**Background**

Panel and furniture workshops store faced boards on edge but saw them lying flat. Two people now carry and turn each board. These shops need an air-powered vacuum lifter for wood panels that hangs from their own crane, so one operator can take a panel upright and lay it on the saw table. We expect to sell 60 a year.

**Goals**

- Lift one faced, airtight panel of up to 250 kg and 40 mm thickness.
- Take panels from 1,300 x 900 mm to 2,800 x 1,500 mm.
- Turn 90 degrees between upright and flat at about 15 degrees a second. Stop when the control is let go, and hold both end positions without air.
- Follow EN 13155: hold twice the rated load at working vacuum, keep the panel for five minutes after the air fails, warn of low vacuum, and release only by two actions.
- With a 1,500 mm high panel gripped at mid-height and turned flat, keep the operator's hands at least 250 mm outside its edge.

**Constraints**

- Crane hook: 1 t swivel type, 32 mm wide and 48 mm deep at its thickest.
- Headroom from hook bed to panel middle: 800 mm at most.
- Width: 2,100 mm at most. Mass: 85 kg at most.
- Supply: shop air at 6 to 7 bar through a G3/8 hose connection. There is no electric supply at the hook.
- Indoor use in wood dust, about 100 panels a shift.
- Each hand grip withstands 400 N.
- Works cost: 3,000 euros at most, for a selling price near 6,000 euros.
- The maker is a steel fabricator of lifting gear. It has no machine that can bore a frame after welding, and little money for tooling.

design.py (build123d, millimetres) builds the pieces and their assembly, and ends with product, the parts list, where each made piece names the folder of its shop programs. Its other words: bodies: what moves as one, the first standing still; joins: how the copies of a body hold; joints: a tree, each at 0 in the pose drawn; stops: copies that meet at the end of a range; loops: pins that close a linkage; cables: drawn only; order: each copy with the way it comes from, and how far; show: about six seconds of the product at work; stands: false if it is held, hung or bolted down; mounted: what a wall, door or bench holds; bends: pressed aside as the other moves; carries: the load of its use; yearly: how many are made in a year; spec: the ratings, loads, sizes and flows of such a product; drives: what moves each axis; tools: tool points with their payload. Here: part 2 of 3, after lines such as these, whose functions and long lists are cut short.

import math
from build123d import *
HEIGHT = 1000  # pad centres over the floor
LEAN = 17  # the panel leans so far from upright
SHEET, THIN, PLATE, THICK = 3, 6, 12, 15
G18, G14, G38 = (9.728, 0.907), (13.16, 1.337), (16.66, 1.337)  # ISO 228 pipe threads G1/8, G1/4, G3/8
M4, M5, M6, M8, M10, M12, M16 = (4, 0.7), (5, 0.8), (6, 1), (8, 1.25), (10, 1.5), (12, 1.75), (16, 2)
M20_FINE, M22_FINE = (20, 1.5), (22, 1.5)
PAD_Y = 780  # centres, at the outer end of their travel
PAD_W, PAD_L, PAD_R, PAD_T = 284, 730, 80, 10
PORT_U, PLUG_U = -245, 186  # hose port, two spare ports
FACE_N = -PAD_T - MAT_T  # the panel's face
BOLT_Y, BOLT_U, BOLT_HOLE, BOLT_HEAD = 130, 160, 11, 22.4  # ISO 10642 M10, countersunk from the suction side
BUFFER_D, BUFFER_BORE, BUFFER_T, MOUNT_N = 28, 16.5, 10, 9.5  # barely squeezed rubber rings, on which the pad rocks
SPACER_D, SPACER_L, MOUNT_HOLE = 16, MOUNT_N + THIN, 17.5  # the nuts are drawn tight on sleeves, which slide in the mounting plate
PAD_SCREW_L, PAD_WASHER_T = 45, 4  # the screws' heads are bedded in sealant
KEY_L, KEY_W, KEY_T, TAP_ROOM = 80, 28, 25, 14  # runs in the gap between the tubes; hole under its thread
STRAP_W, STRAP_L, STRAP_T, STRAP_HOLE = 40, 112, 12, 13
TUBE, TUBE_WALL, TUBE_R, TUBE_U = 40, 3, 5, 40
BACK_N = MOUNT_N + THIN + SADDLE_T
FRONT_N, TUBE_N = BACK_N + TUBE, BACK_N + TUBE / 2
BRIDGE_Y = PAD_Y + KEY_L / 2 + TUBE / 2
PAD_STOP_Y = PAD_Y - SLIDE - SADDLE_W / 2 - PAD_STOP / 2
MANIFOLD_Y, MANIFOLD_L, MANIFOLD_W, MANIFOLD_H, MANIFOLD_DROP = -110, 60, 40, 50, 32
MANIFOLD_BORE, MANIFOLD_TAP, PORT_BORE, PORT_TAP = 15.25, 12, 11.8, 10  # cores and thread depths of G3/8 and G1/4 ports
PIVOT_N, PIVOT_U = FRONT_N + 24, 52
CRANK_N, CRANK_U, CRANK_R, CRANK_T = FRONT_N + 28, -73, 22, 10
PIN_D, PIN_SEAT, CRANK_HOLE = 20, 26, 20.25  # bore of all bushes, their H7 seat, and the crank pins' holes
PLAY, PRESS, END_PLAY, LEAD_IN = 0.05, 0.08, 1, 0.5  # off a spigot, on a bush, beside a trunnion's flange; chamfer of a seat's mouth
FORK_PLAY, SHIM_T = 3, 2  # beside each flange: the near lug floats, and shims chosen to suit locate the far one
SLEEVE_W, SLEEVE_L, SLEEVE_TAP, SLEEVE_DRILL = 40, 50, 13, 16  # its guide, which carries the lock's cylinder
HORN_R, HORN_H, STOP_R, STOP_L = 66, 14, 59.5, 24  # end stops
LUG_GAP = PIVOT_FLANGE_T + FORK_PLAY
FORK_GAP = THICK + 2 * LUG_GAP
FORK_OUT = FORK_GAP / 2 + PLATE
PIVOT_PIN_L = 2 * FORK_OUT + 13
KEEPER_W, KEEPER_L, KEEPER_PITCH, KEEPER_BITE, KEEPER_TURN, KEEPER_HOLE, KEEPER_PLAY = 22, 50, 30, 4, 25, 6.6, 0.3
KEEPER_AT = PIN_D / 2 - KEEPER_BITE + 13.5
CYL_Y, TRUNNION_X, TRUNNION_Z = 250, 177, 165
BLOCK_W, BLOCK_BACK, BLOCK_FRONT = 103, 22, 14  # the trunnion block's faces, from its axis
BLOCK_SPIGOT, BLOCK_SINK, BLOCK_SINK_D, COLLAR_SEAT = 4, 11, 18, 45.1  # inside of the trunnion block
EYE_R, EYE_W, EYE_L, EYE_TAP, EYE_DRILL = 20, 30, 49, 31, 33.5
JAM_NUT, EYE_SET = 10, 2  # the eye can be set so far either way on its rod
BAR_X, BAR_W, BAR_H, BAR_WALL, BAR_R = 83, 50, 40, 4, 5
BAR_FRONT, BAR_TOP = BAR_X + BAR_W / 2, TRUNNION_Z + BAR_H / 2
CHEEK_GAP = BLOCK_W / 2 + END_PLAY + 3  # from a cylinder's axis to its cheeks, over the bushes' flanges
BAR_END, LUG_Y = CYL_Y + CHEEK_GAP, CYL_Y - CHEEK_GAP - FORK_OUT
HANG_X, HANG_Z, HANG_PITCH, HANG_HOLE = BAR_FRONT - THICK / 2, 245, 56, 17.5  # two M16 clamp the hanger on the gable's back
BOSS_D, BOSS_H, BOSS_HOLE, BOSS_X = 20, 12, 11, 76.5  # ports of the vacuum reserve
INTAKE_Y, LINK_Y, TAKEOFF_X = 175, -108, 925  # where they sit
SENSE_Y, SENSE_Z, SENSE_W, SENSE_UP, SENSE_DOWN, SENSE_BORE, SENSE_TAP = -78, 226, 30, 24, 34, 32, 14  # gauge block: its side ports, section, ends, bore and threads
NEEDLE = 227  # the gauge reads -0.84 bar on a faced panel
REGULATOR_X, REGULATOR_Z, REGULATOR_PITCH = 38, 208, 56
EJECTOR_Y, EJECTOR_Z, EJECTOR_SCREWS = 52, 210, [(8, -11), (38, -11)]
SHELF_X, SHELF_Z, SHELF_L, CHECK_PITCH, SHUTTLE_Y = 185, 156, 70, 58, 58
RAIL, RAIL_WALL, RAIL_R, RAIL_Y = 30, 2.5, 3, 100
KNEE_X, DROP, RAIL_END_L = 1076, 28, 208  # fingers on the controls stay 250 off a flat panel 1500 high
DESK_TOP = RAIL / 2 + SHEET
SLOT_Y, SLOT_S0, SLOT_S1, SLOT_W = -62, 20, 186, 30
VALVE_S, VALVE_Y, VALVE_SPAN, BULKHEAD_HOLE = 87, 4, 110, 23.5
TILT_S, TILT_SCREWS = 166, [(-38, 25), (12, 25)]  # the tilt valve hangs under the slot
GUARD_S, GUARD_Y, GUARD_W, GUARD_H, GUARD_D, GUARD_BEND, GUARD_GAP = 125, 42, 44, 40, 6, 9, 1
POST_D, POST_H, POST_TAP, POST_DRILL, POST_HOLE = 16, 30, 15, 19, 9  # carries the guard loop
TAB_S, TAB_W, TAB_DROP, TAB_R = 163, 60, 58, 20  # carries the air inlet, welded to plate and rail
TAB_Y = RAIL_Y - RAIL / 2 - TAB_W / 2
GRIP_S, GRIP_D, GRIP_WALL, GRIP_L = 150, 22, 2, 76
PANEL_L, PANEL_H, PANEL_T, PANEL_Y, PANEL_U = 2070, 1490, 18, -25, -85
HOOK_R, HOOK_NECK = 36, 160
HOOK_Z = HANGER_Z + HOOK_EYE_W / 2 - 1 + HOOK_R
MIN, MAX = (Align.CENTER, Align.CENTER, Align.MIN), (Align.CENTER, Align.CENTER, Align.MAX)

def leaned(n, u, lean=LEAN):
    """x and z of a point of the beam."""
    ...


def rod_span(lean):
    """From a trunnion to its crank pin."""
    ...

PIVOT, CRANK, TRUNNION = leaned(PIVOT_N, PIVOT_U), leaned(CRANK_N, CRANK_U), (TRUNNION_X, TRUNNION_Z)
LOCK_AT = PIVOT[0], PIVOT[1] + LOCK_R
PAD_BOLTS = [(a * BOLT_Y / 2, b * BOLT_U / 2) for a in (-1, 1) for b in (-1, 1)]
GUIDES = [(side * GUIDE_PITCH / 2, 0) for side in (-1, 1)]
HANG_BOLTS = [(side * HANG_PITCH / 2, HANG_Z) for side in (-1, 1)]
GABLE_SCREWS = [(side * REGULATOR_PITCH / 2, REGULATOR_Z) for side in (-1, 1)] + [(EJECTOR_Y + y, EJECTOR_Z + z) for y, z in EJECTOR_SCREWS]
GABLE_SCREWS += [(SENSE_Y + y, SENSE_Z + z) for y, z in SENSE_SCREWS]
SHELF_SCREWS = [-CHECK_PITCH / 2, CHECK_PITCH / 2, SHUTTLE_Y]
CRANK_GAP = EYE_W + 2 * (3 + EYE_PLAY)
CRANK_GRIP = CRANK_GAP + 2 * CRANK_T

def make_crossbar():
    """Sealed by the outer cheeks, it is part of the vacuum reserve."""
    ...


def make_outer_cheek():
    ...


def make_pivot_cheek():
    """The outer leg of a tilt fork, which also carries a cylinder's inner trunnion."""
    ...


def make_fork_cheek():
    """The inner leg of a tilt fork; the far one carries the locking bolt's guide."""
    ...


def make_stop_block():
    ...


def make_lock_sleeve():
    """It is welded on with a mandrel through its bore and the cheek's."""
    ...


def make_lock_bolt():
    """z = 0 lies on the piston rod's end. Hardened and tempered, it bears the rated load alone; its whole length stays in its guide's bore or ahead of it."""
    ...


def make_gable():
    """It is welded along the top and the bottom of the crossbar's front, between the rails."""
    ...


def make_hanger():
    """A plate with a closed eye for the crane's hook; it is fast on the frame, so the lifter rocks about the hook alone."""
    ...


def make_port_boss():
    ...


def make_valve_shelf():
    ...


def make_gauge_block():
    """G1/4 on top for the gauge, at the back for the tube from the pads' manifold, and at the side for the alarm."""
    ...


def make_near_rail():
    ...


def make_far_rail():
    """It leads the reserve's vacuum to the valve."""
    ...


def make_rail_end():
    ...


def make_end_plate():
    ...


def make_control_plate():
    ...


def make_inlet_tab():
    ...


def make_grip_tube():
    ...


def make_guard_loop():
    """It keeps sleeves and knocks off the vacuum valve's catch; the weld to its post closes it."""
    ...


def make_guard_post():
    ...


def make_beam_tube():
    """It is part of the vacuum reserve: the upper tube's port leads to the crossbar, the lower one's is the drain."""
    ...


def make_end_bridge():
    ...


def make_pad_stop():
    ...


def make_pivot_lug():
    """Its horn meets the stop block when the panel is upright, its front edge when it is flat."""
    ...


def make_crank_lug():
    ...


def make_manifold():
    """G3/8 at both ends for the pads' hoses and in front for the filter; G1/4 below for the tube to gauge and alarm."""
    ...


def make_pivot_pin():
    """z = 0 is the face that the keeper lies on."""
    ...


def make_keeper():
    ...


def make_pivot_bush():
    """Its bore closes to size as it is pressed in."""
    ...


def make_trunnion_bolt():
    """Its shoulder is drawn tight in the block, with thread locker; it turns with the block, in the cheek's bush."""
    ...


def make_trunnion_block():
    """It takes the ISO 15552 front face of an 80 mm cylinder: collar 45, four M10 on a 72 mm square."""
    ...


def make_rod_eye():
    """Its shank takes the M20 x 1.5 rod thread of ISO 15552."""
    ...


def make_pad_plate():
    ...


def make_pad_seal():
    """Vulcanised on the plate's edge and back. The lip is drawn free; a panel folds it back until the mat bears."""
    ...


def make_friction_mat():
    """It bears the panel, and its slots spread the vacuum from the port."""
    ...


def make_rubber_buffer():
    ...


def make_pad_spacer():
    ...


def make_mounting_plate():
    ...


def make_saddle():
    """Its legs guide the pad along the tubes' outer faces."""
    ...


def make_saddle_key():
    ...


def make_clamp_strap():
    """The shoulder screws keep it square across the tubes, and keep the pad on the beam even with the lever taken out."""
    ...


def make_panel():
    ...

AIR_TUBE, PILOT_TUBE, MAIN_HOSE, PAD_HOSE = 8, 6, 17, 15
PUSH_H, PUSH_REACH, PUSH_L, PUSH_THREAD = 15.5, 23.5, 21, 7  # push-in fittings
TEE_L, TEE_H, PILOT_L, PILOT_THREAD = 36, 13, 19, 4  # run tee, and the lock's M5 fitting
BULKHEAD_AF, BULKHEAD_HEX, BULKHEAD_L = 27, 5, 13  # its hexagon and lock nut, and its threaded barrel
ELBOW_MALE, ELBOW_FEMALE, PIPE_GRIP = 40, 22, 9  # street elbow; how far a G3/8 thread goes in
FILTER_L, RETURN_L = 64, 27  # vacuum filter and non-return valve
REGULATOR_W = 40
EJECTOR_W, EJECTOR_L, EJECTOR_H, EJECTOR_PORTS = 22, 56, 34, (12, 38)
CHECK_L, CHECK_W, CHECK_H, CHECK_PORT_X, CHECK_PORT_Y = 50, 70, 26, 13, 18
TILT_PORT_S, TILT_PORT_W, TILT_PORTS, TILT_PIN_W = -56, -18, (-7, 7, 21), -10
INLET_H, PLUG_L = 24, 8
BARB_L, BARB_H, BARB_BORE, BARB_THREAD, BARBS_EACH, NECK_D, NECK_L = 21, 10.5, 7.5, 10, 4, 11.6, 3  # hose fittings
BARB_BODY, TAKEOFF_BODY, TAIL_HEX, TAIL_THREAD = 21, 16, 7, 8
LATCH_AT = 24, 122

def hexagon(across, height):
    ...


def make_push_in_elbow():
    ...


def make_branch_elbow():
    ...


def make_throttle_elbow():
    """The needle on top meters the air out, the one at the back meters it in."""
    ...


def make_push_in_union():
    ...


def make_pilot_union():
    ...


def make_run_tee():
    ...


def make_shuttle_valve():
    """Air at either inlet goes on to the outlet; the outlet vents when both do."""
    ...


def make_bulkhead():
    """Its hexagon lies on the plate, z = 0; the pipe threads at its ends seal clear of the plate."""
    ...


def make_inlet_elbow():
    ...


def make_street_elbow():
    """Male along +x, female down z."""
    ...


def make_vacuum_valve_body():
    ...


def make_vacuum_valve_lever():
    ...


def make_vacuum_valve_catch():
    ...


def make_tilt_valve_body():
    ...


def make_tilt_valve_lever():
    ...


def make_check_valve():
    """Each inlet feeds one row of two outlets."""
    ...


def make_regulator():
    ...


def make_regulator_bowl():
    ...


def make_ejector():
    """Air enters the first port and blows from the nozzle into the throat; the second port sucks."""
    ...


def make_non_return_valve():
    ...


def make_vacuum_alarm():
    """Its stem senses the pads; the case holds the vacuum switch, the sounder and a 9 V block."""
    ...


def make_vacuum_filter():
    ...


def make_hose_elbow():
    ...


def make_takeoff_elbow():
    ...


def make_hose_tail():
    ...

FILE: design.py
def ferrule(hose):
    with BuildPart() as sleeve:
        Cylinder(hose / 2 + 0.6, BARB_L - 2, align=MIN)
        fillet(sleeve.edges().group_by(Axis.Z)[0], 1.2)
        with Locations((0, 0, BARB_L - 2)):
            CounterBoreHole(NECK_D / 2, hose / 2, BARB_L - 2 - NECK_L)
    return sleeve.part


def make_main_ferrule():
    return ferrule(MAIN_HOSE)


def make_pad_ferrule():
    return ferrule(PAD_HOSE)


def pipe_plug(thread, length, key):
    with BuildPart() as plug:
        Cylinder(thread[0] / 2, length, align=MAX)
        chamfer(plug.edges().filter_by(GeomType.CIRCLE), 0.5)
        with Locations((0, 0, -length / 2)):
            add(hexagon(key, length), mode=Mode.SUBTRACT)
    return plug.part


def make_port_plug():
    return pipe_plug(G18, PLUG_L, 5)


def make_drain_plug():
    return pipe_plug(G14, PORT_TAP, 7)


def make_cable_tie():
    """Round a rail and the tubes under it."""
    with BuildPart() as tie:
        with BuildSketch(Plane.YZ):
            with Locations((0, -AIR_TUBE / 2 - 0.5)):
                RectangleRounded(RAIL + 2.4, RAIL + AIR_TUBE + 3.4, RAIL_R + 1.2)
                RectangleRounded(RAIL, RAIL + AIR_TUBE + 1, RAIL_R, mode=Mode.SUBTRACT)
            with Locations((0, -RAIL / 2 - AIR_TUBE - 4)):
                Rectangle(7, 5)
        extrude(amount=2.4, both=True)
    return tie.part


def make_grip():
    with BuildPart() as grip:
        Cylinder(16, GRIP_L - 2, align=MIN)
        fillet(grip.edges().group_by(Axis.Z)[-1], 5)
        Cylinder(19, 6, align=MIN)
        Cylinder(GRIP_D / 2 - 0.3, GRIP_L - 6, align=MIN, mode=Mode.SUBTRACT)
    return grip.part


def make_air_coupling():
    with BuildPart() as coupling:
        add(hexagon(19, 14))
        Cylinder(11, 45, align=MIN)
        with Locations((0, 0, 45)):
            CounterBoreHole(3, 6, 20)
    return coupling.part


def make_hook_block():
    with BuildPart() as block:
        with Locations((0, 0, HOOK_NECK + 100)):
            Cylinder(90, 70, rotation=(90, 0, 0))
        fillet(block.edges().filter_by(GeomType.CIRCLE), 15)
        with BuildSketch(Plane.XY.offset(HOOK_NECK + 1)):  # crosshead with the thrust bearing
            RectangleRounded(96, 80, 18)
        extrude(amount=55)
        with Locations((0, 0, HOOK_NECK + 100)):  # sheave pin
            Cylinder(20, 84, rotation=(90, 0, 0))
        with Locations((0, 0, HOOK_NECK)):
            Cylinder(15.1, 30, align=MIN, mode=Mode.SUBTRACT)
        with Locations((0, 0, HOOK_NECK + 25)):
            Cylinder(25.2, 20.2, align=MIN, mode=Mode.SUBTRACT)
    return block.part


def make_hook():
    """The origin is the middle of its bed."""
    bed = [(35, 10, 10), (0, 22, 20), (-45, 30, 26), (-90, 36, 30), (-135, 44, 32), (-180, 48, 32)]  # angle, depth, width
    rows = [(*leaned(HOOK_R + depth / 2, 0, angle), angle - 90, depth, width) for angle, depth, width in bed]
    rows += [(-52, 50, 68, 44, 32), (-26, 92, 52, 38, 31), (-4, 126, 72, 32, 30), (0, HOOK_NECK - 8, 90, 29, 29)]
    with BuildPart() as hook:
        for x, z, heading, depth, width in rows:
            a, b = leaned(1, 0, heading)
            with BuildSketch(Plane((x, 0, z), x_dir=(0, 1, 0), z_dir=(a, 0, b))):
                RectangleRounded(width, depth, 0.45 * min(width, depth))
        loft()
        with Locations((0, 0, HOOK_NECK - 12)):
            Cylinder(15, 40, align=MIN)
        with Locations((0, 0, HOOK_NECK + 25)):
            Cylinder(25, 20, align=MIN)
        with BuildSketch(Plane.XZ):  # ear for the latch
            with Locations((LATCH_AT[0] / 2, LATCH_AT[1])):
                SlotCenterToCenter(LATCH_AT[0], 14)
            with Locations(LATCH_AT):
                Circle(2.25, mode=Mode.SUBTRACT)
        extrude(amount=4, both=True)
    return hook.part


def make_hook_latch():
    tip = (34, 33)
    with BuildPart() as latch:
        with BuildSketch(Plane.XZ.offset(4)):
            SlotCenterPoint(((LATCH_AT[0] + tip[0]) / 2, (LATCH_AT[1] + tip[1]) / 2), tip, 14)
            with Locations(LATCH_AT):
                Circle(2.25, mode=Mode.SUBTRACT)
        extrude(amount=4)
    return latch.part


# ---- Standard screws, nuts and washers


def socket_screw(d, length, head, key):
    with BuildPart() as screw:
        Cylinder(d / 2, length, align=MAX)
        Cylinder(head / 2, d, align=MIN)
        chamfer(screw.edges().group_by(Axis.Z)[0] + screw.edges().group_by(Axis.Z)[-1], d / 12)
        with Locations((0, 0, d / 2)):
            add(hexagon(key, d), mode=Mode.SUBTRACT)
    return screw.part


def nut(d, across, height, collar=0):
    with BuildPart() as body:
        Cylinder(across * 0.58, height, align=MIN)
        chamfer(body.edges().filter_by(GeomType.CIRCLE), across * 0.08)
        add(hexagon(across, height), mode=Mode.INTERSECT)
        if collar:
            with Locations((0, 0, height)):
                Cone(across * 0.47, across * 0.4, collar, align=MIN)
        Hole(d / 2)
    return body.part


def washer(bore, outside, thickness):
    with BuildPart() as ring:
        Cylinder(outside / 2, thickness, align=MIN)
        Hole(bore / 2)
    return ring.part


def hexagon_bolt(d, length, across, head):
    with BuildPart() as bolt:
        add(nut(d / 2, across, head))
        Cylinder(d / 2, head, align=MIN)
        Cylinder(d / 2, length, align=MAX)
        chamfer(bolt.edges().group_by(Axis.Z)[0], 0.6)
    return bolt.part


def make_pad_screw():
    with BuildPart() as screw:
        Cylinder(M10[0] / 2, PAD_SCREW_L, align=MAX)
        Cone(M10[0] / 2, BOLT_HEAD / 2, (BOLT_HEAD - M10[0]) / 2, align=MAX)
        with Locations((0, 0, -4)):
            add(hexagon(6, 4), mode=Mode.SUBTRACT)
    return screw.part


def make_button_screw():
    with BuildPart() as screw:
        Cylinder(4.75, 2.75, align=MIN)
        fillet(screw.edges().group_by(Axis.Z)[-1], 2.3)
        Cylinder(M5[0] / 2, 12, align=MAX)
        with Locations((0, 0, 0.8)):
            add(hexagon(3, 3), mode=Mode.SUBTRACT)
    return screw.part


# ---- ISO 15552 air cylinder

CYL_BORE = 80  # piston diameter
CYL_STROKE = 160  # stroke
CYL_E = 94  # end caps' width and height
CYL_BODY = 128 + CYL_STROKE  # length from front to rear mounting face, L8 + stroke
CYL_CAP = 43  # length of each end cap
CYL_TG = 72  # spacing of the four screws, both ends
CYL_RT = 10  # thread of those screws
CYL_BG = 16  # depth of their holes
CYL_B = 45  # centring collar diameter d11, both ends
CYL_L2 = 34.2  # front collar height
CYL_VA = 4  # rear collar height
CYL_ROD = 25  # rod diameter
CYL_WH = 46  # front face to the rod's shoulder, drawn in
CYL_KK = 20  # rod thread
CYL_PITCH = 1.5  # its pitch
CYL_AM = 40  # its length
CYL_SW = 22  # rod's spanner flats
CYL_PORT = 16.66  # outside diameter of the port's thread


def make_cylinder_body():
    with BuildPart() as body:
        with Locations((0, 0, -CYL_CAP / 2), (0, 0, CYL_CAP / 2 - CYL_BODY)):
            Box(CYL_E, CYL_E, CYL_CAP)
        fillet(body.edges().filter_by(Axis.Z), CYL_E * 0.1)
        chamfer(body.edges().group_by(Axis.Z)[0], 3)
        with BuildSketch(Plane.XY.offset(-CYL_CAP)):
            RectangleRounded(CYL_E - 3, CYL_E - 3, CYL_E * 0.12)
            with PolarLocations(CYL_E / 2 - 1.5, 4):
                with GridLocations(0, CYL_E * 0.42, 1, 2):
                    Rectangle(8, 6, mode=Mode.SUBTRACT)  # sensor slots
        extrude(amount=2 * CYL_CAP - CYL_BODY)
        with Locations((0, 0, CYL_L2 / 2)):
            Cylinder(CYL_B / 2, CYL_L2)
        with Locations((0, 0, -CYL_BODY - CYL_VA / 2)):
            Cylinder(CYL_B / 2, CYL_VA)
        with Locations((0, 0, -CYL_BODY / 2)):
            Cylinder(CYL_BORE / 2, CYL_BODY - 2 * CYL_CAP, mode=Mode.SUBTRACT)
        with Locations((0, 0, CYL_L2 - CYL_CAP)):
            Cylinder(CYL_ROD / 2 + 0.1, 2 * CYL_CAP, mode=Mode.SUBTRACT)
        for z in (0, -CYL_BODY):
            with Locations((0, 0, z)):
                with GridLocations(CYL_TG, CYL_TG, 2, 2):
                    Cylinder(CYL_RT / 2, 2 * CYL_BG, mode=Mode.SUBTRACT)
        for z in (-CYL_CAP / 2, CYL_CAP / 2 - CYL_BODY):
            with Locations(Location((0, CYL_E / 2, z), (90, 0, 0))):
                Cylinder(CYL_PORT / 2, 20, mode=Mode.SUBTRACT)
            with Locations(Location((CYL_E * 0.3, CYL_E / 2, z), (90, 0, 0))):
                Cylinder(3, 3, mode=Mode.SUBTRACT)  # cushion screw, standing proud of a shallow recess
                Cylinder(2.2, 3)
            with Locations(Location((0, CYL_E / 2, z), (90, 0, 0))):  # air way from the port to the bore
                Cylinder(4, 22, align=MIN, mode=Mode.SUBTRACT)
            with Locations((0, CYL_E / 2 - 20, z + math.copysign(CYL_CAP / 4, -z - CYL_BODY / 2))):
                Cylinder(4, CYL_CAP / 2 + 2, mode=Mode.SUBTRACT)
    return body.part


def make_cylinder_rod():
    with BuildPart() as rod:
        with Locations((0, 0, -CYL_BODY + CYL_CAP + 0.1)):
            Cylinder(CYL_BORE / 2 - 0.1, CYL_BODY - 2 * CYL_CAP - CYL_STROKE - 0.2, align=(Align.CENTER, Align.CENTER, Align.MIN))  # piston
            Cylinder(CYL_ROD / 2, CYL_BODY - CYL_CAP + CYL_WH - 0.1, align=(Align.CENTER, Align.CENTER, Align.MIN))
        flat = min(7, CYL_WH - CYL_L2 - 0.5)
        with Locations((CYL_SW, 0, CYL_WH - flat / 2), (-CYL_SW, 0, CYL_WH - flat / 2)):
            Box(CYL_SW, CYL_ROD, flat, mode=Mode.SUBTRACT)  # spanner flats
        with Locations((0, 0, CYL_WH + CYL_AM / 2)):
            Cylinder(CYL_KK / 2, CYL_AM)
        chamfer(rod.edges().group_by(Axis.Z)[-1], CYL_PITCH * 0.7)
    return rod.part


# ---- Flanged sintered bush

BUSH_BORE = 20  # shaft diameter
BUSH_OD = 26  # outside diameter
BUSH_L = 15  # length in all, flange included
BUSH_FLANGE = 32  # flange diameter
BUSH_T = 3  # flange thickness
BUSH_CH = 0.6  # chamfers


def make_flanged_bush():
    with BuildPart() as bush:
        with Locations((0, 0, BUSH_T - BUSH_L)):
            Cylinder(BUSH_OD / 2, BUSH_L, align=(Align.CENTER, Align.CENTER, Align.MIN))
        Cylinder(BUSH_FLANGE / 2, BUSH_T, align=(Align.CENTER, Align.CENTER, Align.MIN))
        Cylinder(BUSH_BORE / 2, 3 * BUSH_L, mode=Mode.SUBTRACT)
        rims = bush.edges().filter_by(GeomType.CIRCLE).group_by(Axis.Z)
        chamfer(rims[0] + rims[-1], BUSH_CH)
    return bush.part


# ---- ISO 2341 clevis pin and ISO 1234 split pin

CLEVIS_D = 19.93  # shank diameter, in the middle of 20 h11
CLEVIS_L = 80  # length under the head
CLEVIS_HEAD = 30  # head diameter
CLEVIS_K = 5  # head height
CLEVIS_HOLE = 5  # cross hole
CLEVIS_END = 8  # from the cross hole's axis to the pin's end
SPLIT_D = 4.5  # diameter over both legs
SPLIT_L = 32  # length of the legs
SPLIT_C = 9  # width of the eye
SPLIT_B = 10  # height of the eye
SPLIT_OPEN = 60  # angle by which each leg is bent
SPLIT_GRIP = 17.4  # straight part: it is driven home, and the legs are bent tight on the hole's edge


def make_crank_pin():
    """It has room for 69.5: the welded lugs take 62.5, the washer 3, and shims chosen to suit the rest."""
    with BuildPart() as pin:
        Cylinder(CLEVIS_D / 2, CLEVIS_L, align=MAX)
        end = pin.faces().sort_by(Axis.Z)[0]
        chamfer(end.edges(), 1.6, 4, reference=end)
        Cylinder(CLEVIS_HEAD / 2, CLEVIS_K, align=MIN)
        chamfer(pin.faces().sort_by(Axis.Z)[-1].edges(), 2)
        with Locations((0, 0, CLEVIS_END - CLEVIS_L)):
            Cylinder(CLEVIS_HOLE / 2, 2 * CLEVIS_D, rotation=(90, 0, 0), mode=Mode.SUBTRACT)
    return pin.part


def make_split_pin():
    gap = 0.01 * SPLIT_D  # half the play between the legs
    r = (SPLIT_C - SPLIT_D) / 2 + gap  # inside of the eye
    h = SPLIT_B - SPLIT_C / 2  # its centre
    r_foot = (h * h + gap * gap - r * r) / (2 * (r - gap))
    x, z = (r_foot + gap) * r / (r_foot + r), r_foot * h / (r_foot + r)
    with BuildPart() as pin:
        for side in (1, -1):
            with BuildSketch() as section:  # half-round wire, the flat inside
                Circle(SPLIT_D / 2)
                with Locations((side * (gap - SPLIT_D), 0)):
                    Rectangle(2 * SPLIT_D, 2 * SPLIT_D, mode=Mode.SUBTRACT)
            bend, turn = SPLIT_D, math.radians(SPLIT_OPEN)
            x_bent, z_bent = side * (gap + bend - bend * math.cos(turn)), -SPLIT_GRIP - bend * math.sin(turn)
            tail = SPLIT_L - SPLIT_GRIP - bend * turn
            with BuildLine(Plane.XZ) as leg:
                Line((side * gap, 0), (side * gap, -SPLIT_GRIP))
                TangentArc((side * gap, -SPLIT_GRIP), (x_bent, z_bent), tangent=(0, -1))
                Line((x_bent, z_bent), (x_bent + side * tail * math.sin(turn), z_bent - tail * math.cos(turn)))
            sweep(section.sketch, path=leg.line)
        with BuildLine(Plane.XZ) as eye_line:
            foot = TangentArc((-gap, 0), (-x, z), tangent=(0, 1))
            eye = TangentArc((-x, z), (x, z), tangent=foot % 1)
            TangentArc((x, z), (gap, 0), tangent=eye % 1)
        sweep(section.sketch, path=eye_line.line)
    return pin.part


# ---- ISO 7379 shoulder screw

GUIDE_D = 10  # shoulder diameter
GUIDE_L = 30  # shoulder length
GUIDE_B = 13  # thread length below the shoulder, neck included
GUIDE_NECK, GUIDE_NECK_L = 6.25, 2.8  # neck between thread and shoulder
GUIDE_HEAD, GUIDE_K = 16, 7  # head


def make_guide_screw():
    with BuildPart() as screw:
        Cylinder(GUIDE_D / 2, GUIDE_L, align=MIN)
        with Locations((0, 0, GUIDE_L)):
            Cylinder(GUIDE_HEAD / 2, GUIDE_K, align=MIN)
        Cylinder(GUIDE_NECK / 2, GUIDE_NECK_L, align=MAX)
        with Locations((0, 0, -GUIDE_NECK_L)):
            Cylinder(M8[0] / 2, GUIDE_B - GUIDE_NECK_L, align=MAX)
        chamfer(screw.edges().group_by(Axis.Z)[0] + screw.edges().group_by(Axis.Z)[-1], 0.7)
        with Locations((0, 0, GUIDE_L + GUIDE_K - 4.2)):
            add(hexagon(5, GUIDE_K), mode=Mode.SUBTRACT)
    return screw.part


# ---- ISO 21287 compact cylinder of the lock

LATCH_E = 39.5  # body, both ways
LATCH_LEN = 64  # body length
LATCH_TG = 26  # fixing holes apart, both ways
LATCH_THRU = 4.2  # fixing holes
LATCH_ROD = 10  # rod diameter
LATCH_WH = 6  # rod's shoulder before the body, rod in
LATCH_DEEP = 12  # depth of the rod's M6 thread
LATCH_PL = 6  # port and breather from the body's ends
LATCH_SCREWS = [(side * LATCH_TG / 2, -side * LATCH_TG / 2) for side in (-1, 1)]
LOCK_L = SLEEVE_L - LATCH_WH + PLATE  # drawn back, the bolt's nose is flush with the cheek


def make_lock_cylinder():
    """z = 0 is its front face, and the rod points down."""
    cap = 2 * LATCH_PL
    with BuildPart() as body:
        for z, side, height in ((0, LATCH_E, cap), (cap, LATCH_E - 0.6, LATCH_LEN - 2 * cap), (LATCH_LEN - cap, LATCH_E, cap)):  # cap, barrel, cap
            with BuildSketch(Plane.XY.offset(z)):
                RectangleRounded(side, side, 0.1 * LATCH_E)
            extrude(amount=height)
        with GridLocations(LATCH_TG, LATCH_TG, 2, 2):
            Hole(LATCH_THRU / 2)
        Cylinder(LATCH_ROD / 2 + 0.1, LATCH_LEN - 4, align=MIN, mode=Mode.SUBTRACT)
        with Locations(*[Plane.YZ.shift_origin((0, 0, z)).offset(LATCH_E / 2) for z in (LATCH_PL, LATCH_LEN - LATCH_PL)]):
            CounterBoreHole(1, M5[0] / 2, PILOT_THREAD + 0.5, LATCH_E / 2)
    return body.part


def make_lock_rod():
    with BuildPart() as rod:
        Cylinder(LATCH_ROD / 2, LATCH_WH + LATCH_LEN - 2 * LATCH_PL, align=MIN)
        with GridLocations(2 * LATCH_ROD - 1, 0, 2, 1):  # spanner flats
            Box(LATCH_ROD, LATCH_ROD, LATCH_WH - 1, align=MIN, mode=Mode.SUBTRACT)
        Cylinder(M6[0] / 2, LATCH_DEEP, align=MIN, mode=Mode.SUBTRACT)
    return rod.part


# ---- Grease nipple

NIPPLE_D = 6  # thread, major diameter
NIPPLE_DEEP = 5.5  # length of the thread
NIPPLE_AF = 7  # hexagon, across flats
NIPPLE_BODY = 3  # height of the hexagon
NIPPLE_ANGLE = 0  # the head's lean from the thread's axis
NIPPLE_Z = 3  # height at which the head's axis leaves the thread's
NIPPLE_OUT = 0  # along the head's axis to its foot
NIPPLE_HEAD = 6.5  # diameter of the head's bead, which the coupler grips


def make_grease_nipple():
    lean = math.radians(NIPPLE_ANGLE)
    along = (math.sin(lean), 0, math.cos(lean))
    with BuildPart() as nipple:
        Cylinder(NIPPLE_D / 2, NIPPLE_DEEP, align=(Align.CENTER, Align.CENTER, Align.MAX))
        chamfer(nipple.edges().group_by(Axis.Z)[0], 0.6)
        with BuildSketch():
            RegularPolygon(NIPPLE_AF / 2, 6, major_radius=False, rotation=30)  # a flat faces +x
        extrude(amount=NIPPLE_BODY)
        with BuildSketch(Plane(origin=(0, 0, NIPPLE_Z), x_dir=(along[2], 0, -along[0]), z_dir=(0, -1, 0))):  # half the head
            f = NIPPLE_OUT
            Polygon((0, 0), (3, 0), (3, f), (2.45, f + 1.4), (2.45, f + 2.8), (NIPPLE_HEAD / 2, f + 3.8), (NIPPLE_HEAD / 2, f + 4.9), (1.6, f + 7.5), (0, f + 7.5), align=None)
        revolve(axis=Axis((0, 0, NIPPLE_Z), along))
        with Locations(Plane(origin=(0, 0, NIPPLE_Z), x_dir=(along[2], 0, -along[0]), z_dir=along).offset(NIPPLE_OUT + 7.5)):
            Cylinder(1, 1, mode=Mode.SUBTRACT)
            with Locations((0, 0, -0.9)):
                Sphere(0.9)  # the ball that closes it
        with Locations((0, 0, -NIPPLE_DEEP)):
            Cylinder(1.25, NIPPLE_DEEP + NIPPLE_Z, align=(Align.CENTER, Align.CENTER, Align.MIN), mode=Mode.SUBTRACT)
    return nipple.part


# ---- Clamping lever

LEVER_L = 92  # lever length, from the axis to the tip
LEVER_D = 12  # thread diameter
LEVER_STUD = 50  # stud length below the seat
LEVER_HUB = 25  # hub diameter
LEVER_COLLAR = 18.5  # diameter of the insert's seat
LEVER_SEAT = 9  # height of the insert below the hub
LEVER_HH = 36  # height of the hub's top over the seat
LEVER_H = 54  # height of the lever's tip over the seat
LEVER_LIFT = 4.5  # lift that frees the teeth


def make_clamp_stud():
    low = Align.CENTER, Align.CENTER, Align.MIN
    with BuildPart() as insert:
        Cylinder(LEVER_COLLAR / 2, LEVER_SEAT, align=low)
        chamfer(insert.edges().group_by(Axis.Z)[0], 0.5)
        Cylinder(0.31 * LEVER_HUB, LEVER_SEAT + 0.3 * LEVER_HH, align=low)  # toothed part, inside the hub
        with Locations((0, 0, LEVER_SEAT)):
            Cylinder(0.12 * LEVER_HUB, 0.95 * LEVER_HH - LEVER_SEAT, align=low)  # screw that holds the lever
        with Locations((0, 0, 0.88 * LEVER_HH)):
            Cylinder(0.23 * LEVER_HUB, 0.1 * LEVER_HH, align=low)
        with Locations((0, 0, 0.98 * LEVER_HH)):
            Box(0.5 * LEVER_HUB, 0.07 * LEVER_HUB, 0.1 * LEVER_HH, mode=Mode.SUBTRACT)  # screwdriver slot
        with Locations((0, 0, -LEVER_STUD)):
            Cone(0.4 * LEVER_D, LEVER_D / 2, 0.1 * LEVER_D, align=low)
        with Locations((0, 0, 0.1 * LEVER_D - LEVER_STUD)):
            Cylinder(LEVER_D / 2, LEVER_STUD - 0.1 * LEVER_D, align=low)
    return insert.part


def make_clamp_lever():
    low = Align.CENTER, Align.CENTER, Align.MIN
    with BuildPart() as lever:
        # the arm: ovals from the hub up to the tip
        for x, z, w, h in [(0, 0.7 * LEVER_HH, 0.62, 0.5), (0.3 * LEVER_L, 0.86 * LEVER_HH, 0.54, 0.42), (0.65 * LEVER_L, LEVER_H - 0.42 * LEVER_HUB, 0.64, 0.44), (LEVER_L, LEVER_H - 0.2 * LEVER_HUB, 0.68, 0.4)]:
            with BuildSketch(Plane((x, 0, z), x_dir=(0, 1, 0), z_dir=(1, 0, 0))):
                Ellipse(w * LEVER_HUB / 2, h * LEVER_HUB / 2)
        loft()
        fillet(lever.edges().group_by(Axis.X)[-1], 0.1 * LEVER_HUB)
        with Locations((0, 0, LEVER_SEAT)):
            Cone(LEVER_HUB / 2, 0.44 * LEVER_HUB, LEVER_HH - LEVER_SEAT, align=low)
        fillet(lever.edges().filter_by(GeomType.CIRCLE).group_by(Axis.Z)[-1], 0.08 * LEVER_HUB)
        with Locations((0, 0, LEVER_SEAT)):
            Cylinder(0.31 * LEVER_HUB + 0.1, 0.3 * LEVER_HH + 0.3, align=low, mode=Mode.SUBTRACT)
        Cylinder(0.12 * LEVER_HUB + 0.1, LEVER_HH, align=low, mode=Mode.SUBTRACT)
        with Locations((0, 0, 0.88 * LEVER_HH - LEVER_LIFT - 2.5)):  # room for the lift, the pressed spring and the screw's head
            Cylinder(0.23 * LEVER_HUB + 0.15, LEVER_HH, align=low, mode=Mode.SUBTRACT)
    return lever.part


# ---- Mini ball valve

COCK_D = 16.662  # thread, major diameter
COCK_BORE = 8  # bore
COCK_L = 43  # length, end to end
COCK_DEEP = 9.5  # depth of the female thread
COCK_MALE = 9  # length of the male thread
COCK_AF = 21  # both hexagons, across flats
COCK_BALL = 11.2  # ball diameter
COCK_STEM = 5  # stem diameter
COCK_H = 27  # from the pipe's axis to the handle's top
COCK_REACH = 24  # length of the T handle


def make_cock_body():
    with BuildPart() as body:
        with BuildSketch(Plane.YZ.offset(COCK_MALE - COCK_L / 2)):
            Circle(COCK_AF / 2 - 0.5)
        extrude(amount=COCK_L - COCK_MALE - 1)
        with BuildSketch(Plane.YZ.offset(COCK_L / 2)):
            RegularPolygon(COCK_AF / 2, 6, major_radius=False)
        extrude(amount=-COCK_DEEP - 2)
        with BuildSketch(Plane.YZ.offset(COCK_MALE - COCK_L / 2)):  # a second hexagon, to screw the male end in
            RegularPolygon(COCK_AF / 2, 6, major_radius=False)
        extrude(amount=5)
        with BuildSketch(Plane.YZ.offset(-COCK_L / 2)):
            Circle(COCK_D / 2)
        extrude(amount=COCK_MALE + 1)
        chamfer(body.edges().group_by(Axis.X)[0], 0.06 * COCK_D)
        Cylinder(COCK_STEM / 2 + 2.5, 0.62 * COCK_H, align=(Align.CENTER, Align.CENTER, Align.MIN))  # the stem's neck
        with Locations(Rotation(0, 90, 0)):
            Cylinder(COCK_BORE / 2, COCK_L, mode=Mode.SUBTRACT)
        with Locations(Location(((COCK_L - COCK_DEEP) / 2, 0, 0), (0, 90, 0))):
            Cylinder(COCK_D / 2, COCK_DEEP, mode=Mode.SUBTRACT)
        Sphere(COCK_BALL / 2 + 0.15, mode=Mode.SUBTRACT)
        Cylinder(COCK_STEM / 2 + 0.1, COCK_H, align=(Align.CENTER, Align.CENTER, Align.MIN), mode=Mode.SUBTRACT)
    return body.part


def make_cock_handle():
    low = 0.62 * COCK_H + 0.3
    with BuildPart() as handle:
        Sphere(COCK_BALL / 2)
        Cylinder(COCK_STEM / 2, low + 1, align=(Align.CENTER, Align.CENTER, Align.MIN))
        with Locations(Rotation(0, 90, 0)):
            Cylinder(COCK_BORE / 2, COCK_L, mode=Mode.SUBTRACT)
        with BuildSketch(Plane.XY.offset(low)):
            Circle(COCK_STEM / 2 + 2.5)
            SlotOverall(COCK_REACH, 5.5)
        extrude(amount=COCK_H - low)
        fillet(handle.faces().sort_by(Axis.Z)[-1].edges(), 0.8)
        with Locations((0, 0, COCK_H)):  # the screw that holds it on the stem
            Cylinder(2.2, 2.4, mode=Mode.SUBTRACT)
            with Locations((0, 0, -0.7)):
                Cylinder(2, 1.2)
                Box(2.6, 0.6, 1.4, mode=Mode.SUBTRACT)
    return handle.part


# ---- Vacuum gauge

GAUGE_D = 62  # outside diameter of the case
GAUGE_DEPTH = 27.5  # depth of the case
GAUGE_TD = 13.16  # thread diameter
GAUGE_PITCH = 1.337  # thread pitch
GAUGE_TL = 13  # length of the stud with its tip
GAUGE_TIP = 2  # length of the tip that centres the washer
GAUGE_TIPD = 5  # diameter of the tip
GAUGE_SW = 14  # across the spanner flats
GAUGE_C = 40.5  # height of the dial's middle above the thread's shoulder
GAUGE_A = 9.5  # from the thread's axis to the back of the case
GAUGE_REST = -135  # pointer at zero, anticlockwise from the top


def make_gauge_stem():
    down, up = (Align.CENTER, Align.CENTER, Align.MAX), (Align.CENTER, Align.CENTER, Align.MIN)
    with BuildPart() as stem:
        Box(GAUGE_SW, GAUGE_SW, GAUGE_C, align=up)  # the spanner flats
        with Locations(Location((0, 0, GAUGE_C), (90, 0, 0))):
            Cylinder(GAUGE_D / 2 - 1, 3 * GAUGE_SW, mode=Mode.SUBTRACT)  # the case sits on it
        Cylinder(GAUGE_TD / 2, GAUGE_TL - GAUGE_TIP, align=down)
        chamfer(stem.edges().group_by(Axis.Z)[0], GAUGE_PITCH / 2)
        Cylinder(GAUGE_TIPD / 2, GAUGE_TL, align=down)
        Cylinder(GAUGE_TIPD / 4, GAUGE_TL + 2, align=down, mode=Mode.SUBTRACT)
    return stem.part


def make_gauge_case():
    up = (Align.CENTER, Align.CENTER, Align.MIN)
    front = GAUGE_DEPTH - GAUGE_A
    with BuildPart(Plane((0, 0, GAUGE_C), (1, 0, 0), (0, -1, 0))) as case:
        with Locations((0, 0, -GAUGE_A)):
            Cylinder(GAUGE_D / 2 - 1, GAUGE_DEPTH, align=up)
        fillet(case.edges().group_by(Axis.Y)[-1], 2)
        with Locations((0, 0, front - 6)):
            Cylinder(GAUGE_D / 2, 6, align=up)  # the ring that holds the window
        fillet(case.edges().group_by(Axis.Y)[0], 0.9)
        with Locations((0, 0, front - 5)):
            Cylinder(GAUGE_D / 2 - 2.5, 5, align=up, mode=Mode.SUBTRACT)
    return case.part


def make_gauge_dial():
    with BuildPart() as dial:
        with BuildSketch(Plane((0, GAUGE_A - GAUGE_DEPTH + 5, GAUGE_C), (1, 0, 0), (0, -1, 0))):
            Circle(GAUGE_D / 2 - 2.6)
            with PolarLocations(GAUGE_D * 0.385, 51, -45, 270, endpoint=True):
                Rectangle(GAUGE_D * 0.03, GAUGE_D * 0.005, mode=Mode.SUBTRACT)
            with PolarLocations(GAUGE_D * 0.37, 11, -45, 270, endpoint=True):
                Rectangle(GAUGE_D * 0.06, GAUGE_D * 0.012, mode=Mode.SUBTRACT)
        extrude(amount=0.5)
    return dial.part


def make_gauge_pointer():
    with BuildPart() as pointer:
        with BuildSketch(Plane((0, GAUGE_A - GAUGE_DEPTH + 4.3, GAUGE_C), (1, 0, 0), (0, -1, 0))):
            Circle(GAUGE_D * 0.05)
            with Locations(Location((0, 0, 0), (0, 0, GAUGE_REST))):
                Polygon((-GAUGE_D * 0.025, -GAUGE_D * 0.13), (GAUGE_D * 0.025, -GAUGE_D * 0.13), (GAUGE_D * 0.004, GAUGE_D * 0.36), (-GAUGE_D * 0.004, GAUGE_D * 0.36), align=None)
        extrude(amount=0.5)
    return pointer.part


# ---- Where things stand

X, Y, Z = Vector(1, 0, 0), Vector(0, 1, 0), Vector(0, 0, 1)
SIDES = (-1, 1)  # near, far


def spot(origin, z, x):
    return Location(Plane(origin, x_dir=x, z_dir=z))


def upright(y, thickness):
    """A plate drawn in x and z (or n and u), with its middle at y."""
    return spot((0, y + thickness / 2, 0), -Y, X)


def point(place, x=0, y=0, z=0):
    return [round(v, 3) for v in (place * Pos(x, y, z)).position]


def way(place, x=0, y=0, z=0):
    return [round(v, 6) for v in ((place * Pos(x, y, z)).position - place.position).normalized()]


ROD_SPAN, ROD_HOME = rod_span(LEAN), CYL_WH - BLOCK_BACK + EYE_SET + JAM_NUT + EYE_L
FRAME = Pos(0, 0, HEIGHT)
BEAM = FRAME * Rot(0, -LEAN, 0)
DESK = FRAME * Pos(KNEE_X, 0, TRUNNION_Z) * Rot(0, DROP, 0)
HOOK = FRAME * Pos(HANG_X, 0, HOOK_Z)
PADS = [BEAM * spot((0, side * PAD_Y, 0), X, Y) for side in SIDES]
CYLINDERS = [FRAME * spot((TRUNNION_X, side * CYL_Y, TRUNNION_Z), (CRANK[0] - TRUNNION_X, 0, CRANK[1] - TRUNNION_Z), Y) for side in SIDES]
BARRELS = [place * Pos(0, 0, -BLOCK_BACK) for place in CYLINDERS]
EYES = [place * Pos(0, 0, ROD_SPAN) for place in CYLINDERS]
ACROSS = [spot((0, 0, 0), side * X, Z) for side in SIDES]  # to either side of a cylinder or its eye
PINS = [FRAME * spot((PIVOT[0], side * (LUG_Y + FORK_OUT), PIVOT[1]), side * Y, leaned(1, 0, KEEPER_TURN)[0] * X + leaned(1, 0, KEEPER_TURN)[1] * Z) for side in SIDES]
CRANK_PINS = [eye * out * Pos(0, 0, CRANK_GRIP / 2) for eye, out in zip(EYES, ACROSS)]
LOCK = FRAME * spot((LOCK_AT[0], LUG_Y - FORK_OUT, LOCK_AT[1]), -Y, X)
LOCK_CYLINDER = LOCK * Pos(0, 0, SLEEVE_L)
LOCK_BOLT = LOCK_CYLINDER * Pos(0, 0, -LATCH_WH - LUG_GAP)  # between the end positions its nose rests on the lug
LOCK_PORT = LOCK_CYLINDER * spot((LATCH_E / 2, 0, LATCH_PL), X, Y)
SPLIT_PINS = [pin * spot((0, SPLIT_GRIP / 2, CLEVIS_END - CLEVIS_L), Y, X) for pin in CRANK_PINS]
HANGER_BOLTS = [FRAME * spot((BAR_FRONT - THICK, *at), -X, Y) for at in HANG_BOLTS]
CLAMPS = [pad * Pos(0, 0, FRONT_N + STRAP_T) * Rot(0, 0, 100) for pad in PADS]
THROTTLES = [barrel * spot((0, CYL_E / 2, z), Y, out) for barrel, side in zip(BARRELS, SIDES) for z, out in ((-CYL_CAP / 2, -side * X), (CYL_CAP / 2 - CYL_BODY, Z))]
VALVE = DESK * Pos(VALVE_S, VALVE_Y, DESK_TOP + BULKHEAD_HEX + ELBOW_FEMALE)
TILT_VALVE = DESK * Pos(TILT_S, SLOT_Y, RAIL / 2)
TAB = DESK * spot((TAB_S, TAB_Y, RAIL / 2 - TAB_DROP), X, Y)
BULKHEADS = [DESK * Pos(VALVE_S + side * VALVE_SPAN / 2, VALVE_Y, DESK_TOP) * Rot(0, 0, 90) for side in SIDES] + [TAB * Pos(0, 0, SHEET)]
INLET = TAB * spot((0, 0, SHEET + BULKHEAD_HEX), Z, -X)
COCK = TAB * spot((0, 0, SHEET - BULKHEAD_L + COCK_MALE - COCK_L / 2), -Y, -Z)
MANIFOLD = BEAM * Pos(TUBE_N, MANIFOLD_Y, -TUBE_U - TUBE / 2 - MANIFOLD_DROP)
FEED = MANIFOLD * spot((MANIFOLD_W / 2 + ELBOW_MALE - PIPE_GRIP, 0, 0), -Y, -X)
FILTER = FEED * spot((0, 0, -ELBOW_FEMALE), -Z, X)
TAILS = [MANIFOLD * spot((0, side * MANIFOLD_L / 2, 0), side * Y, X) for side in SIDES] + [COCK * spot((COCK_L / 2, 0, 0), X, Y), FILTER * Pos(0, 0, FILTER_L)]
BARBS = [pad * spot((0, PORT_U, 0), Z, -side * X) for pad, side in zip(PADS, SIDES)]
BARBS += [DESK * spot((VALVE_S + side * VALVE_SPAN / 2, VALVE_Y, DESK_TOP - BULKHEAD_L), -Z, out) for side, out in ((-1, -X), (1, (-1, 0.4, 0)))]
TUBES = [BEAM * spot((TUBE_N, 0, side * TUBE_U), side * Z, X) for side in SIDES]
BOSSES = [FRAME * spot((BOSS_X, LINK_Y, BAR_TOP - BAR_H), -Z, X), FRAME * Pos(BOSS_X, INTAKE_Y, BAR_TOP), FRAME * spot((TAKEOFF_X, RAIL_Y - RAIL / 2, TRUNNION_Z), -Y, X)]
BOSSES += [tube * Pos(0, LINK_Y, TUBE / 2) for tube in TUBES]
TAKEOFF = BOSSES[2] * Pos(0, 0, BOSS_H)
SENSE = FRAME * Pos(BAR_FRONT - SENSE_W / 2, SENSE_Y, SENSE_Z)
ALARM = SENSE * spot((0, -SENSE_W / 2, 0), -Y, X)
GAUGE = SENSE * Pos(0, 0, SENSE_UP + 1) * Rot(0, 0, 90)
REGULATOR = FRAME * Pos(REGULATOR_X, 0, REGULATOR_Z)
BRANCH = REGULATOR * spot((0, -REGULATOR_W / 2, 0), -Y, Z)
EJECTOR = FRAME * Pos(BAR_FRONT - EJECTOR_W / 2, EJECTOR_Y, EJECTOR_Z)
CHECK = FRAME * Pos(SHELF_X, 0, SHELF_Z + SHEET)
UNIONS = [REGULATOR * spot((0, REGULATOR_W / 2, 0), Y, X), EJECTOR * Pos(0, EJECTOR_PORTS[0], EJECTOR_H / 2)]
TEES = [CHECK * spot((CHECK_L / 2, side * CHECK_PORT_Y, 10), X, Z) for side in SIDES]
SHUTTLE = CHECK * Pos(0, SHUTTLE_Y, 0)
SUCTION = Vector(BOSS_X - BAR_FRONT + EJECTOR_W / 2, INTAKE_Y - EJECTOR_Y - EJECTOR_PORTS[1], 0)  # from the ejector to the non-return valve
ELBOWS = [CHECK * spot((row * CHECK_PORT_X, side * CHECK_PORT_Y, CHECK_H), Z, side * Y) for side in SIDES for row in SIDES]
ELBOWS += [EJECTOR * spot((0, EJECTOR_PORTS[1], EJECTOR_H / 2), Z, SUCTION), BOSSES[1] * spot((0, 0, BOSS_H + RETURN_L), Z, -SUCTION)]
ELBOWS += [BOSSES[0] * spot((0, 0, BOSS_H), Z, -Y), SENSE * spot((-SENSE_W / 2, 0, 0), -X, -Y)]
ELBOWS += [BOSSES[4] * spot((0, 0, BOSS_H), Z, Y), MANIFOLD * spot((0, 0, MANIFOLD_DROP - MANIFOLD_H), -Z, (1, -0.5, 0))]
GRIPS = [DESK * spot((GRIP_S, side * (RAIL_Y + RAIL / 2), 0), side * Y, X) for side in SIDES]
GUARD = DESK * Pos(GUARD_S, GUARD_Y, DESK_TOP)
TIES = [FRAME * Pos(x, side * RAIL_Y, TRUNNION_Z) for x, side in ((335, -1), (1040, -1), (1055, 1))]
COUPLING = spot((280, 1260, 11), (0.2, 1, 0), Z)

# Hose ends, with z along the barb from its shoulder
BARB_ENDS = [barb * spot((BARB_BODY / 2, 0, BARB_H), X, Y) for barb in BARBS]
TAIL_ENDS = [tail * Pos(0, 0, TAIL_HEX) for tail in TAILS]
TAKEOFF_END = TAKEOFF * spot((TAKEOFF_BODY / 2, 0, BARB_H), X, Y)
PAD_HOSE_ENDS, MAIN_HOSE_ENDS = BARB_ENDS[:2] + TAIL_ENDS[:2], BARB_ENDS[2:] + TAIL_ENDS[2:] + [TAKEOFF_END]

if __name__ == "__main__":
    outer_cheek, pivot_cheek, fork_cheek, stop_block, port_boss = make_outer_cheek(), make_pivot_cheek(), make_fork_cheek(), make_stop_block(), make_port_boss()
    rail_end, grip_tube, grip, cable_tie = make_rail_end(), make_grip_tube(), make_grip(), make_cable_tie()

    beam_tube, end_bridge, pad_stop, pivot_lug, crank_lug = make_beam_tube(), make_end_bridge(), make_pad_stop(), make_pivot_lug(), make_crank_lug()
    pivot_pin, keeper, pivot_bush, grease_nipple, flanged_bush = make_pivot_pin(), make_keeper(), make_pivot_bush(), make_grease_nipple(), make_flanged_bush()
    trunnion_block, trunnion_bolt, rod_eye, crank_pin, split_pin = make_trunnion_block(), make_trunnion_bolt(), make_rod_eye(), make_crank_pin(), make_split_pin()
    cylinder_body, cylinder_rod, throttle_elbow = make_cylinder_body(), make_cylinder_rod(), make_throttle_elbow()
    pad_plate, pad_seal, friction_mat, rubber_buffer, port_plug, pad_screw = make_pad_plate(), make_pad_seal(), make_friction_mat(), make_rubber_buffer(), make_port_plug(), make_pad_screw()
    mounting_plate, saddle, saddle_key, clamp_strap, clamp_stud, clamp_lever = make_mounting_plate(), make_saddle(), make_saddle_key(), make_clamp_strap(), make_clamp_stud(), make_clamp_lever()
    pad_spacer, guide_screw, run_tee, street_elbow, hose_elbow, hose_tail = make_pad_spacer(), make_guide_screw(), make_run_tee(), make_street_elbow(), make_hose_elbow(), make_hose_tail()
    bulkhead, bulkhead_nut, block_screw, lock_screw = make_bulkhead(), nut(M22_FINE[0], BULKHEAD_AF, BULKHEAD_HEX), socket_screw(5, 40, 8.5, 4), socket_screw(4, 75, 7, 3)
    hanger_bolt, hanger_washer, hanger_nut = hexagon_bolt(16, 55, 24, 10), washer(17, 30, 3), nut(16, 24, 14.8, 4.8)
    push_in_elbow, push_in_union, main_ferrule, pad_ferrule = make_push_in_elbow(), make_push_in_union(), make_main_ferrule(), make_pad_ferrule()
    cylinder_screw, keeper_screw, unit_screw, ejector_screw, button_screw = socket_screw(10, 40, 16, 8), socket_screw(6, 16, 10, 5), socket_screw(5, 12, 8.5, 4), socket_screw(5, 30, 8.5, 4), make_button_screw()
    pad_nut, pad_washer, jam_nut, crank_washer, shim_ring = nut(10, 16, 8.4, 3), washer(10.5, 25, PAD_WASHER_T), nut(20, 30, JAM_NUT), washer(21, 37, 3), washer(PIN_D, 28, SHIM_T)
    assembly = Compound(children=[
        HOOK * make_hook_block(),  # Hook block-1
        HOOK * make_hook(),  # Hook-1
        HOOK * make_hook_latch(),  # Hook latch-1
        HOOK * spot((LATCH_AT[0], 4, LATCH_AT[1]), Y, X) * socket_screw(4, 20, 7, 3),  # Latch screw-1
        HOOK * spot((LATCH_AT[0], -8, LATCH_AT[1]), -Y, X) * nut(4, 7, 3.2, 1.8),  # Latch nut-1
        FRAME * spot((HANG_X - THICK / 2, 0, 0), X, Y) * make_hanger(),  # Hanger-1
        *[place * hanger_bolt for place in HANGER_BOLTS],  # Hanger bolt
        *[place * spot((0, 0, -2 * THICK), -Z, X) * hanger_washer for place in HANGER_BOLTS],  # Hanger washer
        *[place * spot((0, 0, -2 * THICK - 3), -Z, X) * hanger_nut for place in HANGER_BOLTS],  # Hanger nut
        FRAME * Pos(BAR_X, 0, TRUNNION_Z) * make_crossbar(),  # Crossbar-1
        *[FRAME * upright(side * (BAR_END + PLATE / 2), PLATE) * outer_cheek for side in SIDES],  # Outer cheek
        *[FRAME * upright(side * (LUG_Y + FORK_OUT - PLATE / 2), PLATE) * pivot_cheek for side in SIDES],  # Pivot cheek
        *[FRAME * upright(side * (LUG_Y - FORK_OUT + PLATE / 2), PLATE) * fork_cheek for side in SIDES],  # Fork cheek
        *[FRAME * Pos(PIVOT[0] + STOP_R + STOP_L / 2, side * LUG_Y, PIVOT[1] - THICK / 2) * stop_block for side in SIDES],  # Stop block
        FRAME * spot((BAR_FRONT, 0, 0), X, Y) * make_gable(),  # Gable-1
        *[place * port_boss for place in BOSSES],  # Port boss
        FRAME * Pos(SHELF_X, 0, SHELF_Z) * make_valve_shelf(),  # Valve shelf-1
        FRAME * Pos(KNEE_X, -RAIL_Y, TRUNNION_Z) * make_near_rail(),  # Near rail-1
        FRAME * Pos(KNEE_X, RAIL_Y, TRUNNION_Z) * make_far_rail(),  # Far rail-1
        *[DESK * Pos(0, side * RAIL_Y, 0) * Rot(0, 0, 180) * rail_end for side in SIDES],  # Rail end
        DESK * spot((RAIL_END_L, 0, 0), X, Y) * make_end_plate(),  # End plate-1
        DESK * Pos(0, 0, RAIL / 2) * make_control_plate(),  # Control plate-1
        TAB * make_inlet_tab(),  # Inlet tab-1
        *[place * grip_tube for place in GRIPS],  # Grip tube
        *[place * Pos(0, 0, 6) * grip for place in GRIPS],  # Grip
        GUARD * make_guard_post(),  # Guard post-1
        GUARD * Pos(0, 0, POST_H + GUARD_D / 2) * make_guard_loop(),  # Guard loop-1
        GUARD * spot((0, 0, -SHEET), -Z, X) * socket_screw(8, 16, 13, 6),  # Guard screw-1
        *[place * beam_tube for place in TUBES],  # Beam tube
        *[BEAM * spot((TUBE_N, side * BRIDGE_Y, 0), side * Y, X) * end_bridge for side in SIDES],  # End bridge
        BOSSES[3] * Pos(0, 0, BOSS_H) * make_drain_plug(),  # Drain plug-1
        *[BEAM * spot((BACK_N, side * PAD_STOP_Y, TUBE_U), -X, Y) * pad_stop for side in SIDES],  # Pad stop
        *[BEAM * upright(side * LUG_Y, THICK) * pivot_lug for side in SIDES],  # Pivot lug
        *[BEAM * upright(side * CYL_Y + leg * (CRANK_GAP + CRANK_T) / 2, CRANK_T) * crank_lug for side in SIDES for leg in SIDES],  # Crank lug
        MANIFOLD * make_manifold(),  # Manifold-1
        *[BEAM * spot((PIVOT_N, side * LUG_Y + leg * THICK / 2, PIVOT_U), leg * Y, X) * pivot_bush for side in SIDES for leg in SIDES],  # Pivot bush
        *[FRAME * spot((PIVOT[0], LUG_Y + leg * FORK_GAP / 2, PIVOT[1]), -leg * Y, X) * shim_ring for leg in SIDES],  # Shim ring
        *[place * pivot_pin for place in PINS],  # Pivot pin
        *[place * keeper for place in PINS],  # Keeper
        *[place * Pos(KEEPER_AT, end * KEEPER_PITCH / 2, THIN) * keeper_screw for place in PINS for end in SIDES],  # Keeper screw
        *[place * Pos(0, 0, PIVOT_PIN_L - 2 * FORK_OUT - 2) * grease_nipple for place in PINS],  # Grease nipple
        LOCK * make_lock_sleeve(),  # Lock sleeve-1
        LOCK_BOLT * make_lock_bolt(),  # Lock bolt-1
        LOCK_BOLT * make_lock_rod(),  # Lock rod-1
        LOCK_CYLINDER * make_lock_cylinder(),  # Lock cylinder-1
        *[LOCK_CYLINDER * Pos(*at, LATCH_LEN) * lock_screw for at in LATCH_SCREWS],  # Lock screw
        LOCK_PORT * make_pilot_union(),  # Pilot union-1
        *[place * cylinder_body for place in BARRELS],  # Cylinder body
        *[place * Pos(0, 0, ROD_SPAN - ROD_HOME) * cylinder_rod for place in BARRELS],  # Cylinder rod
        *[place * trunnion_block for place in CYLINDERS],  # Trunnion block
        *[place * Pos(a * CYL_TG / 2, b * CYL_TG / 2, BLOCK_FRONT - BLOCK_SINK) * cylinder_screw for place in CYLINDERS for a in SIDES for b in SIDES],  # Cylinder screw
        *[place * out * Pos(0, 0, CHEEK_GAP + PLATE + END_PLAY) * trunnion_bolt for place in CYLINDERS for out in ACROSS],  # Trunnion bolt
        *[place * out * spot((0, 0, CHEEK_GAP), -Z, X) * flanged_bush for place in CYLINDERS for out in ACROSS],  # Trunnion bush
        *[place * rod_eye for place in EYES],  # Rod eye
        *[place * Pos(0, 0, -EYE_L - JAM_NUT) * jam_nut for place in EYES],  # Jam nut
        *[place * out * Pos(0, 0, EYE_W / 2) * flanged_bush for place in EYES for out in ACROSS],  # Eye bush
        *[place * crank_pin for place in CRANK_PINS],  # Crank pin
        *[place * Pos(0, 0, -CRANK_GRIP - k * SHIM_T) * shim_ring for k in (1, 2) for place in CRANK_PINS],  # Shim ring
        *[place * Pos(0, 0, -CRANK_GRIP - 2 * SHIM_T - 3) * crank_washer for place in CRANK_PINS],  # Crank washer
        *[place * split_pin for place in SPLIT_PINS],  # Split pin
        *[place * throttle_elbow for place in THROTTLES],  # Throttle elbow
        *[pad * pad_plate for pad in PADS],  # Pad plate
        *[pad * pad_seal for pad in PADS],  # Pad seal
        *[pad * Pos(0, 0, FACE_N) * friction_mat for pad in PADS],  # Friction mat
        *[pad * Pos(0, end * PLUG_U, 0) * port_plug for pad in PADS for end in SIDES],  # Port plug
        *[pad * spot((*at, -PAD_T), -Z, X) * pad_screw for pad in PADS for at in PAD_BOLTS],  # Pad screw
        *[pad * Pos(*at, 0) * pad_spacer for pad in PADS for at in PAD_BOLTS],  # Pad spacer
        *[pad * Pos(*at, (MOUNT_N - BUFFER_T) / 2) * rubber_buffer for pad in PADS for at in PAD_BOLTS],  # Rubber buffer
        *[pad * Pos(*at, SPACER_L) * pad_washer for pad in PADS for at in PAD_BOLTS],  # Pad washer
        *[pad * Pos(*at, SPACER_L + PAD_WASHER_T) * pad_nut for pad in PADS for at in PAD_BOLTS],  # Pad nut
        *[pad * Pos(0, 0, MOUNT_N) * mounting_plate for pad in PADS],  # Mounting plate
        *[pad * Pos(0, 0, MOUNT_N + THIN) * saddle for pad in PADS],  # Saddle
        *[pad * Pos(0, 0, BACK_N) * saddle_key for pad in PADS],  # Saddle key
        *[pad * Pos(0, 0, FRONT_N) * clamp_strap for pad in PADS],  # Clamp strap
        *[pad * Pos(*at, BACK_N + KEY_T) * guide_screw for pad in PADS for at in GUIDES],  # Guide screw
        *[place * clamp_stud for place in CLAMPS],  # Clamp stud
        *[place * clamp_lever for place in CLAMPS],  # Clamp lever
        VALVE * make_vacuum_valve_body(),  # Vacuum valve body-1
        VALVE * make_vacuum_valve_lever(),  # Vacuum valve lever-1
        VALVE * make_vacuum_valve_catch(),  # Vacuum valve catch-1
        *[place * street_elbow for place in [*[VALVE * spot((side * VALVE_SPAN / 2, 0, 0), Z, -side * X) for side in SIDES], FEED]],  # Street elbow
        *[place * hose_elbow for place in BARBS],  # Hose elbow
        TAKEOFF * make_takeoff_elbow(),  # Takeoff elbow-1
        *[place * bulkhead for place in BULKHEADS],  # Bulkhead
        *[place * spot((0, 0, -SHEET), -Z, X) * bulkhead_nut for place in BULKHEADS],  # Bulkhead nut
        COCK * make_cock_body(),  # Cock body-1
        COCK * make_cock_handle(),  # Cock handle-1
        *[place * hose_tail for place in TAILS],  # Hose tail
        FILTER * make_vacuum_filter(),  # Vacuum filter-1
        INLET * make_inlet_elbow(),  # Inlet elbow-1
        TILT_VALVE * make_tilt_valve_body(),  # Tilt valve body-1
        TILT_VALVE * Pos(0, 0, TILT_PIN_W) * make_tilt_valve_lever(),  # Tilt valve lever-1
        *[TILT_VALVE * Pos(*at, SHEET) * button_screw for at in TILT_SCREWS],  # Button screw
        CHECK * make_check_valve(),  # Check valve-1
        *[place * run_tee for place in TEES],  # Run tee
        SHUTTLE * make_shuttle_valve(),  # Shuttle valve-1
        REGULATOR * make_regulator(),  # Regulator-1
        REGULATOR * make_regulator_bowl(),  # Regulator bowl-1
        *[CHECK * spot((0, y, -SHEET), -Z, X) * unit_screw for y in SHELF_SCREWS],  # Unit screw
        *[FRAME * spot((BAR_FRONT - SHEET, *at), -X, Y) * unit_screw for at in GABLE_SCREWS[:2]],  # Unit screw
        BRANCH * make_branch_elbow(),  # Branch elbow-1
        SENSE * make_gauge_block(),  # Gauge block-1
        *[FRAME * spot((BAR_FRONT - SENSE_W, *at), -X, Y) * block_screw for at in GABLE_SCREWS[4:]],  # Block screw
        ALARM * make_vacuum_alarm(),  # Vacuum alarm-1
        EJECTOR * make_ejector(),  # Ejector-1
        *[FRAME * spot((BAR_FRONT - EJECTOR_W, *at), -X, Y) * ejector_screw for at in GABLE_SCREWS[2:4]],  # Ejector screw
        BOSSES[1] * Pos(0, 0, BOSS_H) * make_non_return_valve(),  # Non-return valve-1
        GAUGE * make_gauge_stem(),  # Gauge stem-1
        GAUGE * make_gauge_case(),  # Gauge case-1
        GAUGE * make_gauge_dial(),  # Gauge dial-1
        GAUGE * Pos(0, 0, GAUGE_C) * Rot(0, -NEEDLE, 0) * Pos(0, 0, -GAUGE_C) * make_gauge_pointer(),  # Gauge pointer-1
        *[place * push_in_union for place in UNIONS],  # Push-in union
        *[place * push_in_elbow for place in ELBOWS],  # Push-in elbow
        *[end * pad_ferrule for end in PAD_HOSE_ENDS],  # Pad ferrule
        *[end * main_ferrule for end in MAIN_HOSE_ENDS],  # Main ferrule
        *[place * cable_tie for place in TIES],  # Cable tie
        COUPLING * make_air_coupling(),  # Air coupling-1
        BEAM * spot((FACE_N - PANEL_T, PANEL_Y, PANEL_U), X, Y) * make_panel(),  # Panel-1
    ])


# ---- Hoses and tubes


def at(body, x, y, z, *heading):
    """A point of a hose, z from the pad centres."""
    return [body, [x, y, z + HEIGHT], *([list(heading)] if heading else [])]


def leaves(body, place, z=0, sense=1):
    return [body, point(place, 0, 0, z), way(place, 0, 0, sense)]


def enters(body, place, z=0):
    return leaves(body, place, z, -1)


def off(body, end):
    """A hose runs straight over its barb."""
    return [leaves(body, end, z) for z in (NECK_L, BARB_L)]


def onto(body, end):
    return [enters(body, end, z) for z in (BARB_L, NECK_L)]


def socket(place, reach=PUSH_REACH, height=PUSH_H, side=1):
    """The mouth of a push-in elbow."""
    return place * spot((side * reach, 0, height), side * X, Y)
